**Kick-off memo: push-down rotary whisk**

Home cooks want to beat eggs, froth milk and mix dressings with one hand while the other holds the bowl. We will make a whisk whose head spins when the handle is pushed down, with no battery. It is a mid-priced utensil, so cost matters, but it must feel solid. Plan for 300,000 a year.

**Use**
- It stands on the floor of a glass or steel bowl. It must also enter a jug with a 90 mm mouth and work in one 110 mm deep, with the handle still above the rim at the end of a push.
- It must beat liquid from 10 mm above the floor upward.
- Cooks lean it up to 10° from upright. It must not jam, and the beaters must not scrape the floor.
- Each push gives at least 1.5 turns in no more than 90 mm of travel. Either direction of spin will do.
- Held upright against 40 N mm of drag on the head, the hand force at the end of a push is 35 N at most.
- It lifts itself again in milk, egg and thin dressing. Stiff batter is not required.

**Size and strength**
- Length: 380 mm at most, for a kitchen drawer.
- Grip: 19 to 25 mm across and at least 120 mm long.
- Mass: 120 g at most.
- It survives 100 N along the handle, both pulling it away from the head and pushing it with the head blocked.

**Cleaning**
- Food-contact materials throughout, and a dishwasher at 70 °C.
- No closed hollow in the head where food can collect. Water that gets into the whisk must be able to drain out.

Processes and suppliers are open.

# The design

**What the push has to do**

One hand supplies everything: the thrust, the reaction to the torque, and the guidance. The bowl's floor carries the thrust. So the whisk is a steep screw standing on a pivot, with a spring to lift the handle.

I take a stroke of 76.5 mm, inside the 90 allowed, and a lead of 40 mm, which gives 1.91 turns. With a flat strip in a slotted nut, the flanks touch at a mean radius of about 1.33 mm. The lead angle there is atan(40 / (2π × 1.33)) = 78°. At a dry friction of 0.2 (11°), torque per newton is 1.33 × tan 67° = 3.1 N mm. The screw is far too steep to lock, so the same pair also works on the return.

Would more turns be better? Four turns need a 19 mm lead, which gives only 1.9 N mm per newton. The hand force then comes to about 37 N, over the limit. Three turns would pass, but they cut the return torque at the top of the stroke from 12 to 8 N mm. I keep the 40 mm lead. A ratchet would add pieces for nothing, as either direction of spin will do.

**Where to hide the screw**

The twist could be the visible shaft itself. Then food would get into the nut, and the handle would have no round surface to run on. I put a twisted strip inside the handle instead. It hangs from the top, passes through a nut on the shaft, and plunges into the hollow shaft below. The shaft is 5 mm tube with a 4.2 mm bore, and the 3.5 × 1 mm strip measures 3.64 mm corner to corner, so it turns freely.

The handle starts 207 mm above the floor. Pushed home, the bushing's nose is at 207 − 0.8 − 76.5 = 130 mm, above a 110 mm jug. The part of the shaft that enters the handle therefore stays above the liquid and meets only splashes.

**Leaning without jamming**

A 10° lean puts a side force on the tip, 206 mm below the bushing. With a 32 mm bore, the forces at its two ends are about 7.4 and 6.4 times that side force. Friction is then 0.2 × 13.8 = 2.8 times the side force, and the slide locks at atan(1 / 2.8) = 20°. A 10 mm bushing would lock at about 7° and fail the brief. So the bushing is long: 32.8 mm overall, bored 5.2 mm, in acetal. Even so, friction takes about half the push at 10° with the handle up.

The long bushing costs room. Inside the handle I must stack 32 mm of bushing, a 16.5 mm nut, the stroke and the anchor. A spring seated on a 1.5 mm washer on top of the nut would have 7 mm left at the end of the push, against a solid length of about 26 mm. Keeping the spring I want would add 31.5 mm and bring the whisk to 375.5 mm, close to the limit.

Instead a thin PA6 cup hangs on the nut and reaches 31.5 mm down around nut and bushing, with the spring on its brim. The spring is then 115 mm long at rest and 38 mm pushed home. With 0.9 mm wire, a 13.1 mm mean diameter and 27 active coils, its rate is 70,000 × 0.9⁴ / (8 × 13.1³ × 27) = 0.095 N/mm. From a free length of 170 mm that gives 5.2 N at rest and 12.5 N at the bottom.

The cup also cuts friction. It rubs on the nut's 6 mm crown at a radius of about 2.6 mm, which costs 0.2 × 12.5 × 2.6 = 6.5 N mm. A washer under the spring would rub at 6.5 mm and cost 16. A polypropylene tube around the spring keeps it from buckling.

**The head**

Ten closed loops of flat spring wire, 2 × 0.9 mm, make a head 80 mm across for the 90 mm mouth. Their lowest point is 7.5 mm above the floor. On the domed tip the whisk can lean about 15° before a loop touches.

Round wire could swing in its holes. Flat ends lie in blind grooves of a solid polypropylene core, moulded onto the shaft. A steel sleeve is swaged over them and pinches each wire by 0.05 mm. The solid core leaves no closed hollow in the hub but the corners of the grooves, beside the wires' rounded edges. The price is a wall about 6 mm thick, which cools slowly in the mould and may sink a little. A sink deeper than the 0.05 mm pinch would loosen a wire and open a gap under the sleeve, so mould trials have to settle the packing pressure and the swage.

**Making 300,000 a year**

- The handle tube, shaft and sleeve are cut from 304 tube with a 0.4 mm wall and polished. The caps are drawn from strip. The top one is 0.8 mm thick because the strip thrusts against it.
- The loops, three million a year, come off a wire bender: one shape, three bends in one plane, all bent across the thin side.
- The tip is cold headed.
- The strip is blanked flat with its head and point. It is twisted only after it has been threaded through its anchor, because the twisted part would not pass the slot. It needs a flat length at each end for the jaws.
- The nut, anchor and bushing are moulded in acetal, and the cup in PA6. The nut's push flanks lie above a waist and its return flanks below, so two straight cores form them. The bushing's bore is reamed, to remove the draft.
- The spring is coiled with closed ends and passivated, and the spring guide is cut from extruded tube.

**Putting it together**

The core is moulded onto the shaft, the tip pressed in and the sleeve slid on. The loops are sprung open into their grooves, and the sleeve is swaged and staked. The lower cap and the bushing go onto the shaft, and the nut is heat-set on top to hold them captive. Cup and spring follow.

Separately, the strip is fitted to the anchor, staked and twisted. The guide, top cap and handle tube are added, and the top rim is rolled. The handle then goes over the spring, and the head is turned until the strip's point drops into the nut. A press holds the bushing and lower cap home while the last rim is rolled.

**Check against the brief**

The model that follows does not yet have the shaft's plug and drain hole, which I ask for under drainage, or the filling of the hub's grooves. They hold up its release.

- Length: met, 344 mm.
- Grip: met, 22 mm across and 137 mm long.
- Jug: met, with an 80 mm head and the handle 130 mm up at the end of a push.
- Beating height: met, 7.5 mm.
- Lean: met on paper. It locks at 20° and scrapes at 15°. The shaft's bending under a 35 N push takes about 2.5° of that last margin, and a leaning push is clearly heavier.
- Travel and turns: met, 76.5 mm and 1.88 turns. The nut's 5° of play each way takes the rest.
- Hand force: met by sum, (40 + 6.5) / 3.1 + 12.5 = 27.5 N.
- Mass: met. The pieces add up to about 100 g.
- Return: to be tested. The torque is about 12 N mm at the top and 31 at the bottom, so the head will slow or stop in stiff mixtures. The twist also runs out of the nut's return flanks at the top, where the spring gives only 5 N. If the head stalls in egg or thin dressing, the spring must be stronger; the hand force leaves about 6 N for that, as the cup's friction grows too.
- 100 N pull: to be tested at the rolled rim, the nut's grip and the wires.
- 100 N push on a blocked head: met by sum at the nut's flanks and for buckling, to be tested at the nut's grip and at the top. At a friction of 0.2 the push presses the strip on the nut's two flanks with about 230 N. The lead-in for the strip's point takes about 0.3 mm² from each flank, so over 2 × (4.5 × 0.85 − 0.3) = 7.05 mm² that is 33 MPa. Less friction presses harder: at 0.1, as when wet, the force is (100 − 5) / (cos 78° + 0.1 × sin 78°) = 310 N, or 44 MPa. Acetal yields at about 65. This holds to the end of the push because the cup's floor is 5 mm thick and stops the handle with all 4.5 mm of flank loaded. A 1.5 mm floor would let the push run 3.5 mm further, where the twist leaves the nut and the loaded flank shrinks to 1 mm. The pressure would then climb past 120 MPa, which would crush acetal. The jaws that twist the strip need the 5 mm of flat left under the anchor, so the twist cannot run higher instead. The strip has 81.5 mm free at the top of the stroke and, even untwisted, buckles only at about 2π² × 190,000 × 0.29 / 81.5² = 160 N. The shaft, held only by the handle, does so at π² × 190,000 × 15.4 / (4 × 206²) = 170 N. The nut's grip on the shaft, the top cap's bending and the rolled rim that holds it are to be tested.
- Materials and dishwasher: food grades are to be specified, and the 70 °C wash is to be tested. The guide has 1.5 mm of end play for its growth.
- Closed hollows in the head: missed by about 0.01 ml, in the corners of the blind grooves. These must be filled, for instance with a food-grade sealant. The sleeve does leave an open recess 2.5 mm deep at each end of the core, which needs rinsing.
- Drainage: missed for the shaft, which empties only when the whisk is turned over. The handle is not sealed. It drains through three 2 mm holes and then a gap round the bushing's nose. The lower cap's opening is 10.5 mm, which makes the gap (10.5 − 8.3) / 2 = 1.1 mm; an 8.5 mm opening would leave 0.1 mm and drain slowly. The space round the spring guide would open only through a 0.2 mm gap at the bushing's rim, so the rim has three notches down to the web. Whether the 2 mm holes then let go of the last water is to be tested. The shaft needs a solid plastic plug from the tip up to about 115 mm above the floor, and a drain hole just over it, above a full jug and below the pushed-down handle. Two things have to be worked out: how so long a plug goes in without leaving a gap, and the shaft's strength at the hole, where a leaning push bends it to and fro at every turn.
- Solid feel: to be judged on samples. The bushing's 0.2 mm of play lets the tip rock 0.2 × (206 + 16) / 32 = 1.4 mm each way; if that feels loose, the bore must be tighter.
- Glass or steel bowl: not shown. The steel tip turns under the whole push and may mark the floor; if trials show marks, it needs a plastic face.
- Cost: not costed. Pieces, tools and assembly have to be priced at 300,000 a year.

design.py (build123d, millimetres) builds the pieces and their assembly, and ends with product, the parts list, where each made piece names the folder of its shop programs. Its other words: bodies: what moves as one, the first standing still; joins: how the copies of a body hold; joints: a tree, each at 0 in the pose drawn; holds_by: the pair that keeps a setting, or hand, or load; stops: copies that meet at the end of a range; springs: their two ends; order: each copy with the way it comes from, and how far; show: about six seconds of the product at work; stands: false if it is held, hung or bolted down; set: formed after fitting; spins: how it spins; in_place: wound, tied or threaded where it sits; carries: the load of its use; yearly: how many are made in a year; spec: the ratings, loads, sizes and flows of such a product.

FILE: design.py
"""Push-down rotary whisk. The handle carries a spiral rod that spins a nut on the shaft; a spring lifts it again."""
from math import pi, radians, tan

from build123d import *


LENGTH = 344
STROKE, LEAD = 76.5, 40
SHEET = 0.4  # wall of handle tube, shaft, hub sleeve and lower cap
TIGHT, STEEL_TIGHT = 0.1, 0.04  # press fits on a diameter, in plastic and in steel
PLAY, EDGE = 0.2, 0.3  # running fit on a diameter, and lead-in
DRAFT, ROOT = tan(radians(0.6)), 0.6  # slope and root radius of moulded walls

# Handle
HANDLE_D, HANDLE_L = 22, 137
BEVEL_H, BEVEL_ANGLE, OPENING_D = 2.2, 30, 10.5  # lower end
RIM_SHORT = 0.8  # the lower rim ends short of the cap's face, so its edge never stands proud
TOP_ROLL = 45  # how far the tube's rim is rolled round the top cap's corner
CAP_H, CAP_CORNER, TOP_SHEET = 5.5, 1.2, 0.8  # the top cap is thicker, as it takes the rod's thrust
KEYS, KEY_W, KEY_DEPTH, KEY_SHORT = 4, 2.5, 2.5, 0.5  # the anchor's ribs sit in notches of the top cap
HANDLE_Z = LENGTH - HANDLE_L
TUBE_R = HANDLE_D / 2 - SHEET
CAP_R = TUBE_R + STEEL_TIGHT / 2
BEVEL_SLOPE = tan(radians(BEVEL_ANGLE))
FACE_R = CAP_R - BEVEL_H * BEVEL_SLOPE

# Head
LOOPS, LOOP_W, LOOP_T, LOOP_EDGE = 10, 2, 0.9, 0.3  # flat wire, bent the easy way
HEAD_D, HEAD_Z = 80, 7.5
SHOULDER_R, BELLY_R, FOOT_R = 4.5, 14, 3  # bends of a loop, from the top down
SLANT, RISE = 28, 3  # of its flank from the axis, and of its sole from level
SLEEVE_D, SLEEVE_L, SLEEVE_Z = 18, 36, 22.5
SWAGE = 0.55  # degrees by which the sleeve is swaged in toward both ends, onto the core's draft
STAKE_R, STAKE_DEPTH, STAKE_H, STAKE_IN = 2.2, 0.75, 2.5, 0.7  # ball punch, its dent, and its place from the rim
GROOVE_L = 8  # each wire end lies in a blind groove of the core
SWAGE_SLOPE = tan(radians(SWAGE))
CORE_R, CORE_L, CORE_Z = SLEEVE_D / 2 - SHEET, SLEEVE_L - 2 * STAKE_H, SLEEVE_Z + STAKE_H

# Bushing and nut
NOSE_D, NOSE_H = 8.3, 0.8  # the bushing's nose stands out of the lower cap, and wash water leaves round it
BUSH_L, COLLAR_Z, BUSH_WEB, BUSH_RIM, BUSH_LEAD_IN = 32, 12.5, 2, 7, 2
DRAINS, DRAIN_D = 3, 2
NUT_D, NUT_BORE, CROWN_D, CROWN_H = 8.4, 3.9, 6, 0.6  # the crown is the nut's small thrust face
NUT_GRIP, SOCKET_L, MELT_ROOM = 0.2, 7.5, 1  # the socket is under the shaft's size, and deeper than the shaft goes
FLANK_H, FLANK_FROM, BACKLASH = 4.5, 0.9, 5  # a flank's height, its start from the rod's middle, and degrees each way
LOBE_LEAN = 1.5  # degrees a millimetre by which the back of each flank falls away
NUT_Z = HANDLE_Z + BUSH_L
WAIST_H = SOCKET_L + FLANK_H
NUT_H = WAIST_H + FLANK_H

# Shaft and tip
SHAFT_D, TIP_H, TIP_DOME = 5, 1.5, 1
TIP_SHANK, SHAFT_LEAD_IN = 6, 0.15
SHAFT_BORE = SHAFT_D - 2 * SHEET
SHAFT_L = NUT_Z + SOCKET_L - MELT_ROOM - TIP_H

# Anchor, spring, thrust cup and guide
ANCHOR_WEB, ANCHOR_H, BOSS_D = 3, 7, 8
GUIDE_D, GUIDE_WALL, GUIDE_GAP = 17, 0.6, 1.5  # the gap under the guide lets it grow in hot water
CUP_H, CUP_WALL, CUP_FLOOR, CUP_HOLE = 35, 1, 5, 4.4  # the thick floor ends the push before the twist leaves the nut's flanks
BRIM_D, BRIM_H = 15, 1.5
SPRING_D, SPRING_WIRE, SPRING_COILS, SPRING_FREE = 14, 0.9, 27, 170  # about 5 N at rest and 12.5 N pushed home
ANCHOR_Z = LENGTH - TOP_SHEET - ANCHOR_WEB  # underside of the anchor's web
ANCHOR_R = CAP_R - TOP_SHEET + TIGHT / 2
CUP_Z = NUT_Z + NUT_H + CUP_FLOOR  # top of the thrust cup
BOSS_L = ANCHOR_Z - CUP_Z - STROKE  # the boss meets the cup at the end of the stroke
GUIDE_Z = HANDLE_Z + COLLAR_Z + GUIDE_GAP
GUIDE_L = ANCHOR_Z - GUIDE_Z
SPRING_Z = CUP_Z - CUP_H
SPRING_L = ANCHOR_Z - SPRING_Z

# Spiral rod
ROD_W, ROD_T, ROD_L = 3.5, 1, 112
ROD_POINT, ROD_END = 4, 1.5  # length and end width of the point that finds the nut's slot
TEE_W, TEE_H = 7, 3  # its T-shaped head
LUG_W, LUG_L, LUG_H = 1.5, 1.2, 0.4  # staked under the anchor's boss
TWIST_L = STROKE + FLANK_H  # fills the push flanks to the end; above and below it the strip stays flat, and passes straight into the nut's slot
ROD_TWIST = 360 * TWIST_L / LEAD
ROD_Z = ANCHOR_Z + ANCHOR_WEB
ROD_FLAT = ROD_Z - TWIST_L - NUT_Z - WAIST_H  # at rest the twist begins at the nut's waist


def section(*corners):
    """Half section about Z through corners (r, z), or (r, z, radius) where they are rounded."""
    with BuildSketch(Plane.XZ, mode=Mode.PRIVATE) as half:
        Polygon(*[corner[:2] for corner in corners], align=None)
        for r, z, radius in (corner for corner in corners if len(corner) == 3):
            fillet(half.vertices().sort_by_distance((r, z, 0))[0], radius)
    return half.sketch.face()


def ring(outer, bore, height):
    with BuildPart() as part:
        with BuildSketch():
            Circle(outer / 2)
            Circle(bore / 2, mode=Mode.SUBTRACT)
        extrude(amount=height)
    return part.part


def cap_section(bevel, inset=0, height=CAP_H):
    """A cap's outside, with its floor on z = 0; inset by the sheet, its inside."""
    r, radius, half = CAP_R - inset, CAP_CORNER - inset, radians(BEVEL_ANGLE / 2)
    corners = [(r, inset, radius)]
    if bevel:
        corners = [(FACE_R - inset * tan(pi / 4 - half), inset, radius), (r, BEVEL_H + inset * tan(half), radius)]
    return section((0, inset), *corners, (r, height), (0, height))


def make_top_cap():
    with BuildPart() as cap:
        revolve(cap_section(False), Axis.Z)
        revolve(cap_section(False, TOP_SHEET), Axis.Z, mode=Mode.SUBTRACT)
        with Locations((0, 0, CAP_H)), PolarLocations(CAP_R, KEYS):
            Box(KEY_W, KEY_W + EDGE, 2 * KEY_DEPTH, mode=Mode.SUBTRACT)
    return cap.part


def make_lower_cap():
    with BuildPart() as cap:
        revolve(cap_section(True), Axis.Z)
        revolve(cap_section(True, SHEET), Axis.Z, mode=Mode.SUBTRACT)
        Hole(OPENING_D / 2)
    return cap.part


def make_handle_tube():
    """As set: both rims are rolled in over the caps."""
    rim, knee = (FACE_R + RIM_SHORT * BEVEL_SLOPE, RIM_SHORT), (TUBE_R, (TUBE_R - FACE_R) / BEVEL_SLOPE)
    with BuildPart() as tube:
        with BuildSketch(Plane.XZ):
            with BuildLine():
                wall = FilletPolyline(rim, knee, (TUBE_R, HANDLE_L - CAP_CORNER), radius=CAP_CORNER)
                JernArc(wall @ 1, (0, 1), CAP_CORNER, TOP_ROLL)
                offset(amount=SHEET, side=Side.RIGHT)
            make_face()
        revolve(axis=Axis.Z)
    return tube.part


def make_shaft():
    """Cold-drawn tube, knurled under the hub core and under the nut."""
    with BuildPart() as shaft:
        add(ring(SHAFT_D, SHAFT_BORE, SHAFT_L))
        chamfer(shaft.edges().filter_by(GeomType.CIRCLE).group_by(SortBy.RADIUS)[-1], SHAFT_LEAD_IN)
    return shaft.part


def tip_outline():
    """Half section of the tip, from the dome's centre round to the end of the shank."""
    head, shank, end = SHAFT_D / 2, (SHAFT_BORE + STEEL_TIGHT) / 2, TIP_H + TIP_SHANK
    with BuildLine(mode=Mode.PRIVATE) as outline:
        TangentArc((0, 0), (head, TIP_DOME), tangent=(1, 0))
        Polyline((head, TIP_DOME), (head, TIP_H), (shank, TIP_H), (shank, end - 2 * EDGE), (shank - EDGE, end), (0, end))
    return outline.wire()


def make_pivot_tip():
    """Its knurled shank is pressed into the shaft and plugs it."""
    with BuildPart() as tip:
        with BuildSketch(Plane.XZ):
            make_face(tip_outline().close().edges())
        revolve(axis=Axis.Z)
    return tip.part


def loop_path():
    """Centre line of a loop in the XZ plane: upper leg, flank, sole and lower leg. The legs lie against the sleeve."""
    belly = Vector((HEAD_D - LOOP_T) / 2 - BELLY_R, HEAD_Z + LOOP_T / 2 + BELLY_R)
    flank = Axis(belly + Vector(BELLY_R, 0).rotate(Axis.Z, SLANT), Vector(0, 1).rotate(Axis.Z, SLANT))
    sole = Axis(belly + Vector(0, -BELLY_R).rotate(Axis.Z, -RISE), Vector(1, 0).rotate(Axis.Z, -RISE))
    upper, lower = (Axis((CORE_R - LOOP_T / 2, CORE_Z + CORE_L / 2, 0), (-SWAGE_SLOPE, way, 0)) for way in (1, -1))
    start, end = (leg.position + leg.direction * (CORE_L / 2 - GROOVE_L) for leg in (upper, lower))
    with BuildLine(mode=Mode.PRIVATE) as path:
        FilletPolyline(start, upper & flank, flank & sole, sole & lower, end, radius=(SHOULDER_R, BELLY_R, FOOT_R))
    return Plane.XZ * path.wire()


def make_loop():
    """Its flat ends are clamped between core and sleeve, so it cannot swing."""
    path = loop_path()
    with BuildPart() as loop:
        with BuildSketch(Plane(path @ 0, x_dir=(0, 1, 0), z_dir=path % 0)):
            RectangleRounded(LOOP_W, LOOP_T, LOOP_EDGE)
        sweep(path=path)
    return loop.part


def barrel(inner, outer, length):
    """Half section of a hub piece that narrows from its middle to both ends."""
    end = outer - length / 2 * SWAGE_SLOPE
    return section((inner, 0), (end, 0), (outer, length / 2), (end, length), (inner, length))


def make_hub_sleeve():
    """As set: swaged down on the core and the wires, and staked at each end of the core between two loops."""
    reach = SLEEVE_D / 2 - SLEEVE_L / 2 * SWAGE_SLOPE + STAKE_R - STAKE_DEPTH
    punches = [Location((0, -reach, STAKE_IN), -90),
               Location((0, reach, SLEEVE_L - STAKE_IN), 90)]  # the upper stake is at the back
    with BuildPart() as bore:
        revolve(barrel(0, CORE_R, SLEEVE_L), Axis.Z)
        with Locations(*punches):
            Sphere(STAKE_R + SHEET, mode=Mode.SUBTRACT)
    with BuildPart() as sleeve:
        revolve(barrel(0, SLEEVE_D / 2, SLEEVE_L), Axis.Z)
        with Locations(*punches):
            Sphere(STAKE_R, mode=Mode.SUBTRACT)
        add(bore.part, mode=Mode.SUBTRACT)
    return sleeve.part


def make_hub_core():
    """A solid plug, moulded onto the shaft, that fills the sleeve. The wires fill its blind grooves, so no passage leads into the hub."""
    floor = CORE_R - CORE_L / 2 * SWAGE_SLOPE - LOOP_T + TIGHT / 2  # of a groove, at its mouth
    with BuildPart() as core:
        revolve(barrel(SHAFT_D / 2, CORE_R + TIGHT / 2, CORE_L), Axis.Z)
        for end in (Plane.XY, -Plane.XY.offset(CORE_L)):
            with BuildSketch(end):
                with PolarLocations(floor, LOOPS):
                    Rectangle(2 * LOOP_T, LOOP_W, align=(Align.MIN, Align.CENTER))
            extrude(amount=GROOVE_L, taper=SWAGE, mode=Mode.SUBTRACT)  # the wire wedges in it
    return core.part


def make_guide_bushing():
    """Its collar is pressed into the tube and its skirt sits in the lower cap. The long stem guides the shaft and stops the nut."""
    bore, nose, web, seat = (SHAFT_D + PLAY) / 2, NOSE_D / 2, COLLAR_Z - BUSH_WEB, GUIDE_D / 2 + PLAY
    rim, collar, top, lean = CAP_R - SHEET - PLAY / 2, TUBE_R + TIGHT / 2, COLLAR_Z + BUSH_RIM, COLLAR_Z * DRAFT
    with BuildPart() as bush:
        revolve(section((bore + EDGE, -NOSE_H), (nose, -NOSE_H, EDGE), (nose + lean, web, ROOT), (seat - 2 * lean, web, ROOT), (seat - lean, SHEET),
                        (FACE_R - EDGE, SHEET), (rim, BEVEL_H + SHEET), (rim + lean, web - 1), (collar, web), (collar, top - BUSH_LEAD_IN),
                        (collar - 2 * EDGE, top), (seat + 2 * EDGE, top), (seat, top - BUSH_LEAD_IN), (seat - PLAY / 2, COLLAR_Z),
                        (nose + lean, COLLAR_Z, ROOT), (nose - lean, BUSH_L, EDGE), (bore + EDGE, BUSH_L), (bore, BUSH_L - EDGE),
                        (bore, EDGE - NOSE_H)), Axis.Z)
        with BuildSketch(Plane.XY.offset(COLLAR_Z)):  # wash water runs out through the web
            with PolarLocations((nose + seat) / 2, DRAINS):
                Circle(DRAIN_D / 2)
        extrude(amount=-BUSH_WEB, mode=Mode.SUBTRACT)
        with BuildSketch(Plane.XY.offset(COLLAR_Z)):  # notches in the rim let in the water from round the spring guide
            with PolarLocations(seat - PLAY, DRAINS):
                Rectangle(collar - seat + 2 * PLAY, DRAIN_D, align=(Align.MIN, Align.CENTER))
        extrude(amount=BUSH_RIM, mode=Mode.SUBTRACT)
    return bush.part


def lobe_corners(z):
    """One of the nut's two lobes, z above the waist. One side follows the rod's twist; the other has draft, so straight cores form it."""
    twist, lean, reach = 360 * z / LEAD, LOBE_LEAN * z, (NUT_BORE + 1) / 2
    ahead, behind = max(twist, -lean) + BACKLASH, min(twist, -lean) - BACKLASH
    corners = [(FLANK_FROM, ahead), (reach, ahead), (-reach, behind), (-FLANK_FROM, behind)]
    corners = [Vector(x, ROD_T / 2).rotate(Axis.Z, angle) for x, angle in corners]
    return [*corners[:2], Vector(0, CROWN_D / 2 - PLAY).rotate(Axis.Z, (ahead + behind) / 2), *corners[2:]]


def make_drive_nut():
    """Pressed hot on the shaft's knurl. Two helical flanks above the waist take the push, and two below it the return."""
    socket, body, bore = (SHAFT_D - NUT_GRIP) / 2, NUT_D / 2, NUT_BORE / 2
    with BuildPart() as nut:
        revolve(section((socket + EDGE, 0), (body, 0), (body - NUT_H * DRAFT, NUT_H - CROWN_H), (CROWN_D / 2, NUT_H), (bore, NUT_H),
                        (bore, SOCKET_L), (socket, SOCKET_L), (socket, 2 * EDGE)), Axis.Z)
        for side in (0, 180):
            for way in (-1, 1):
                for z in (way * FLANK_H * n / 4 for n in range(5)):
                    with BuildSketch(Plane.XY.offset(WAIST_H + z).rotated((0, 0, side))):
                        Polygon(*lobe_corners(z), align=None)
                loft()
        with Locations((0, 0, NUT_H)):  # leads the rod's point in
            Cone(FLANK_FROM, bore, 2 * EDGE, align=(Align.CENTER, Align.CENTER, Align.MAX), mode=Mode.SUBTRACT)
    return nut.part


def make_rod_anchor():
    """Pressed into the top cap. It holds the spring guide, seats the spring, and has the rod's head in its slot, under the cap."""
    boss, seat, skirt = BOSS_D / 2, (GUIDE_D - TIGHT) / 2, ANCHOR_WEB - ANCHOR_H
    with BuildPart() as anchor:
        revolve(section((0, -BOSS_L), (boss - EDGE, -BOSS_L), (boss, 0, ROOT), (seat, 0), (seat, skirt + 1), (seat + EDGE, skirt),
                        (ANCHOR_R, skirt), (ANCHOR_R, ANCHOR_WEB - 1), (ANCHOR_R - ROOT, ANCHOR_WEB), (0, ANCHOR_WEB)), Axis.Z)
        with BuildSketch(Plane.XY.offset(skirt)):
            with PolarLocations(TUBE_R - PLAY, KEYS):
                Rectangle(KEY_W / 2, KEY_W, align=(Align.MAX, Align.CENTER))
        extrude(amount=ANCHOR_H + TOP_SHEET - CAP_H + KEY_DEPTH - KEY_SHORT, taper=1)
        for width, depth in ((TEE_W, TEE_H), (ROD_W, ANCHOR_H)):
            with BuildSketch(Plane.XY.offset(ANCHOR_WEB)):
                Rectangle(width + PLAY, ROD_T + PLAY / 2)
            extrude(amount=-depth, mode=Mode.SUBTRACT)
    return anchor.part


def rod_outline():
    """The rod's flat blank, from its head on y = 0 down to its point."""
    half = [(TEE_W / 2, 0), (TEE_W / 2, -TEE_H), (ROD_W / 2, -TEE_H), (ROD_W / 2, ROD_POINT - ROD_L), (ROD_END / 2, -ROD_L)]
    return half + [(-x, y) for x, y in reversed(half)]


def make_spiral_wire():
    """As set: one flat strip, pushed through the anchor up to its head, staked under the boss, then gripped by its flat ends and twisted."""
    with BuildPart() as strip:
        with BuildSketch(Plane.XZ):
            Polygon(*rod_outline(), align=None)
        extrude(amount=ROD_T / 2, both=True)
    head = split(strip.part, Plane.XY.offset(-ROD_FLAT), Keep.TOP)
    tail = split(strip.part, Plane.XY.offset(-ROD_FLAT - TWIST_L), Keep.BOTTOM)
    with BuildPart() as rod:
        add(head)
        add(Solid.extrude_linear_with_rotation(head.faces().sort_by(Axis.Z)[0], (0, 0, -ROD_FLAT), (0, 0, -TWIST_L), ROD_TWIST))
        add(tail, rotation=(0, 0, -ROD_TWIST))
        for side, mode in ((1, Mode.ADD), (-1, Mode.SUBTRACT)):
            with Locations((0, side * ROD_T / 2, -ANCHOR_WEB - BOSS_L)):
                Box(LUG_W, LUG_H, LUG_L, align=(Align.CENTER, Align.MIN, Align.MAX), mode=mode)
    return rod.part


def make_spring_guide():
    return ring(GUIDE_D, GUIDE_D - 2 * GUIDE_WALL, GUIDE_L)


def make_thrust_cup():
    """Hangs over nut and bushing, with the spring on its brim. It bears on the nut's crown, where friction has little leverage."""
    bore = NUT_D / 2 + PLAY / 2
    mouth, low = bore + CUP_H * DRAFT, -CUP_H - BRIM_H
    with BuildPart() as cup:
        revolve(section((CUP_HOLE / 2, -CUP_FLOOR), (bore, -CUP_FLOOR, EDGE), (mouth, low + 1), (mouth + EDGE, low), (BRIM_D / 2, low),
                        (BRIM_D / 2, -CUP_H), (mouth + CUP_WALL, -CUP_H, EDGE), (bore + CUP_WALL, 0, ROOT), (CUP_HOLE / 2 + 1, 0),
                        (CUP_HOLE / 2, -1)), Axis.Z)
    return cup.part


def make_return_spring():
    return ring(SPRING_D, SPRING_D - 2 * SPRING_WIRE, SPRING_L)


if __name__ == "__main__":
    loop = make_loop()
    assembly = Compound(children=[
        Location((0, 0, TIP_H)) * make_shaft(),  # Shaft-1
        Location((0, 0, 0)) * make_pivot_tip(),  # Pivot tip-1
        Location((0, 0, SLEEVE_Z)) * make_hub_sleeve(),  # Hub sleeve-1
        Location((0, 0, CORE_Z)) * make_hub_core(),  # Hub core-1
        *[place * loop for place in PolarLocations(0, LOOPS)],  # Loop
        Location((0, 0, NUT_Z)) * make_drive_nut(),  # Drive nut-1
        Location((0, 0, CUP_Z)) * make_thrust_cup(),  # Thrust cup-1
        Location((0, 0, SPRING_Z)) * make_return_spring(),  # Return spring-1
        Location((0, 0, HANDLE_Z)) * make_handle_tube(),  # Handle tube-1
        Location((0, 0, HANDLE_Z)) * make_lower_cap(),  # Lower cap-1
        Location((0, 0, HANDLE_Z)) * make_guide_bushing(),  # Guide bushing-1
        Location((0, 0, GUIDE_Z)) * make_spring_guide(),  # Spring guide-1
        Location((0, 0, LENGTH), (180, 0, -ROD_TWIST)) * make_top_cap(),  # Top cap-1
        Location((0, 0, ANCHOR_Z), ROD_TWIST) * make_rod_anchor(),  # Rod anchor-1
        Location((0, 0, ROD_Z), ROD_TWIST) * make_spiral_wire(),  # Spiral wire-1
    ])

STEEL = "stainless steel 304"  # the shaft is cold-drawn to about 600 MPa yield
POM = "acetal (POM)"
HARD_WIRE = "stainless spring steel 301"
POLISHED = "polished stainless steel"
LOOP_NAMES = [f"Loop-{n + 1}" for n in range(LOOPS)]
TURN = 360 * STROKE / LEAD
UP, DOWN = [0, 0, 1], [0, 0, -1]

product = {
    "name": "Push-down rotary whisk",
    "yearly": 300000,
    "pieces": {
        "Handle tube": {"folder": "handle_tube", "material": STEEL, "finish": POLISHED, "set": True},
        "Top cap": {"folder": "top_cap", "material": STEEL, "finish": POLISHED},
        "Lower cap": {"folder": "lower_cap", "material": STEEL, "finish": POLISHED},
        "Shaft": {"folder": "shaft", "material": STEEL, "finish": POLISHED},
        "Pivot tip": {"folder": "pivot_tip", "material": STEEL, "finish": POLISHED},
        "Loop": {"folder": "loop", "material": HARD_WIRE, "finish": POLISHED},
        "Hub sleeve": {"folder": "hub_sleeve", "material": STEEL, "finish": POLISHED, "set": True},
        "Hub core": {"folder": "hub_core", "material": "PP", "finish": "light grey plastic"},
        "Guide bushing": {"folder": "guide_bushing", "material": POM, "finish": "black plastic"},
        "Drive nut": {"folder": "drive_nut", "material": POM, "finish": "white plastic"},
        "Rod anchor": {"folder": "rod_anchor", "material": POM, "finish": "white plastic"},
        "Spring guide": {"folder": "spring_guide", "material": "PP", "finish": "white plastic"},
        "Spiral wire": {"folder": "spiral_wire", "material": HARD_WIRE, "finish": "stainless steel", "set": True},
        "Thrust cup": {"folder": "thrust_cup", "material": "PA6", "finish": "white plastic"},
        "Return spring": {"folder": "return_spring", "material": HARD_WIRE, "finish": "stainless steel"},
    },
    "bodies": {
        "head": ["Shaft-1", "Pivot tip-1", "Hub sleeve-1", "Hub core-1", *LOOP_NAMES, "Drive nut-1"],
        "cup": ["Thrust cup-1"],
        "handle": ["Handle tube-1", "Top cap-1", "Lower cap-1", "Guide bushing-1", "Spring guide-1", "Rod anchor-1", "Spiral wire-1", "Return spring-1"],
    },

    "joins": [
        ["Pivot tip-1", "Shaft-1", "press"],  # knurled shank
        ["Hub core-1", "Shaft-1", "overmould"],  # keyed by the knurl
        ["Drive nut-1", "Shaft-1", "press"],  # heat-set: the acetal melts into the knurl
        ["Hub core-1", "Hub sleeve-1", "crimp"],  # swaged, with a stake at each end of the core
        *[["Hub core-1", loop, "crimp"] for loop in LOOP_NAMES],  # the same swage presses the wires into their grooves
        ["Spiral wire-1", "Rod anchor-1", "stake"],
        ["Rod anchor-1", "Top cap-1", "press"],
        ["Spring guide-1", "Rod anchor-1", "press"],
        ["Guide bushing-1", "Handle tube-1", "press"],
        ["Handle tube-1", "Top cap-1", "crimp"],  # both caps are pressed in, and the rims rolled over them
        ["Handle tube-1", "Lower cap-1", "crimp"],
    ],
    # The lead is too steep to lock: only the hand holds the handle down, and let go, it springs back.
    "joints": [{"name": "push", "type": "screw", "on": "head", "moves": "handle", "at": [0, 0, NUT_Z + WAIST_H], "axis": UP,
                "pitch": LEAD, "range": [-TURN, 0], "holds_by": "hand"},
               {"name": "thrust", "type": "hinge", "on": "head", "moves": "cup", "at": [0, 0, NUT_Z + NUT_H], "axis": UP}],
    "stops": [{"joint": "push", "at": 0, "between": ["Guide bushing-1", "Drive nut-1"]},
              {"joint": "push", "at": -TURN, "between": ["Rod anchor-1", "Thrust cup-1"]}],
    "springs": [{"copy": "Return spring-1", "from": ["handle", [0, 0, ANCHOR_Z]], "to": ["cup", [0, 0, SPRING_Z]]}],
    "spins": {"axis": UP, "at": [0, 0, 0]},

    "order": [
        {"put": ["Shaft-1"]},
        {"put": ["Hub core-1"], "from": DOWN, "travel": 60},  # moulded on
        {"put": ["Pivot tip-1"], "from": DOWN, "travel": 15},
        {"put": ["Hub sleeve-1"], "from": DOWN, "travel": 60},
        {"put": LOOP_NAMES, "in_place": "opened"},  # each end is slid into its groove; a ten-jaw collet then swages and stakes the sleeve
        {"put": ["Lower cap-1"], "from": UP, "travel": 45},
        {"put": ["Guide bushing-1"], "from": UP, "travel": 45},
        {"put": ["Drive nut-1"], "from": UP, "travel": 15},
        {"put": ["Thrust cup-1"], "from": UP, "travel": 40},
        {"put": ["Return spring-1"], "from": UP, "travel": 40},
        {"group": "handle", "steps": [
            {"put": ["Rod anchor-1"]},
            {"put": ["Spiral wire-1"], "from": UP, "travel": ROD_L},  # still flat; it is then staked and twisted
            {"put": ["Spring guide-1"], "from": DOWN, "travel": ROD_L},
            {"put": ["Top cap-1"], "from": UP, "travel": 10},
            {"put": ["Handle tube-1"], "from": DOWN, "travel": 140}]},  # the top rim is then rolled
        # The head is turned until the rod's point drops into the nut.
        # A press then holds bushing and lower cap home against the spring while the lower rim is rolled.
        {"put": ["@handle"], "from": UP, "travel": 140},
    ],
    # The hand keeps handle, spring and cup from turning, so the head spins on its tip.
    "show": [{"move": {"push": -TURN, "thrust": -TURN, "spin": TURN}, "seconds": 1.5},
             {"move": {"push": 0, "thrust": 0, "spin": 0}, "seconds": 1.5}] * 2,
    "stands": False,
    "carries": [{"on": ["Handle tube-1"], "newtons": 30}],
    "spec": {"size": [HEAD_D, None, LENGTH], "grams": 100,
             "loads": [{"on": "Handle tube-1", "newtons": 100, "way": UP},  # pulled apart
                       {"on": "Handle tube-1", "newtons": 100, "way": DOWN}]},  # a hand's full push on a stalled head
}
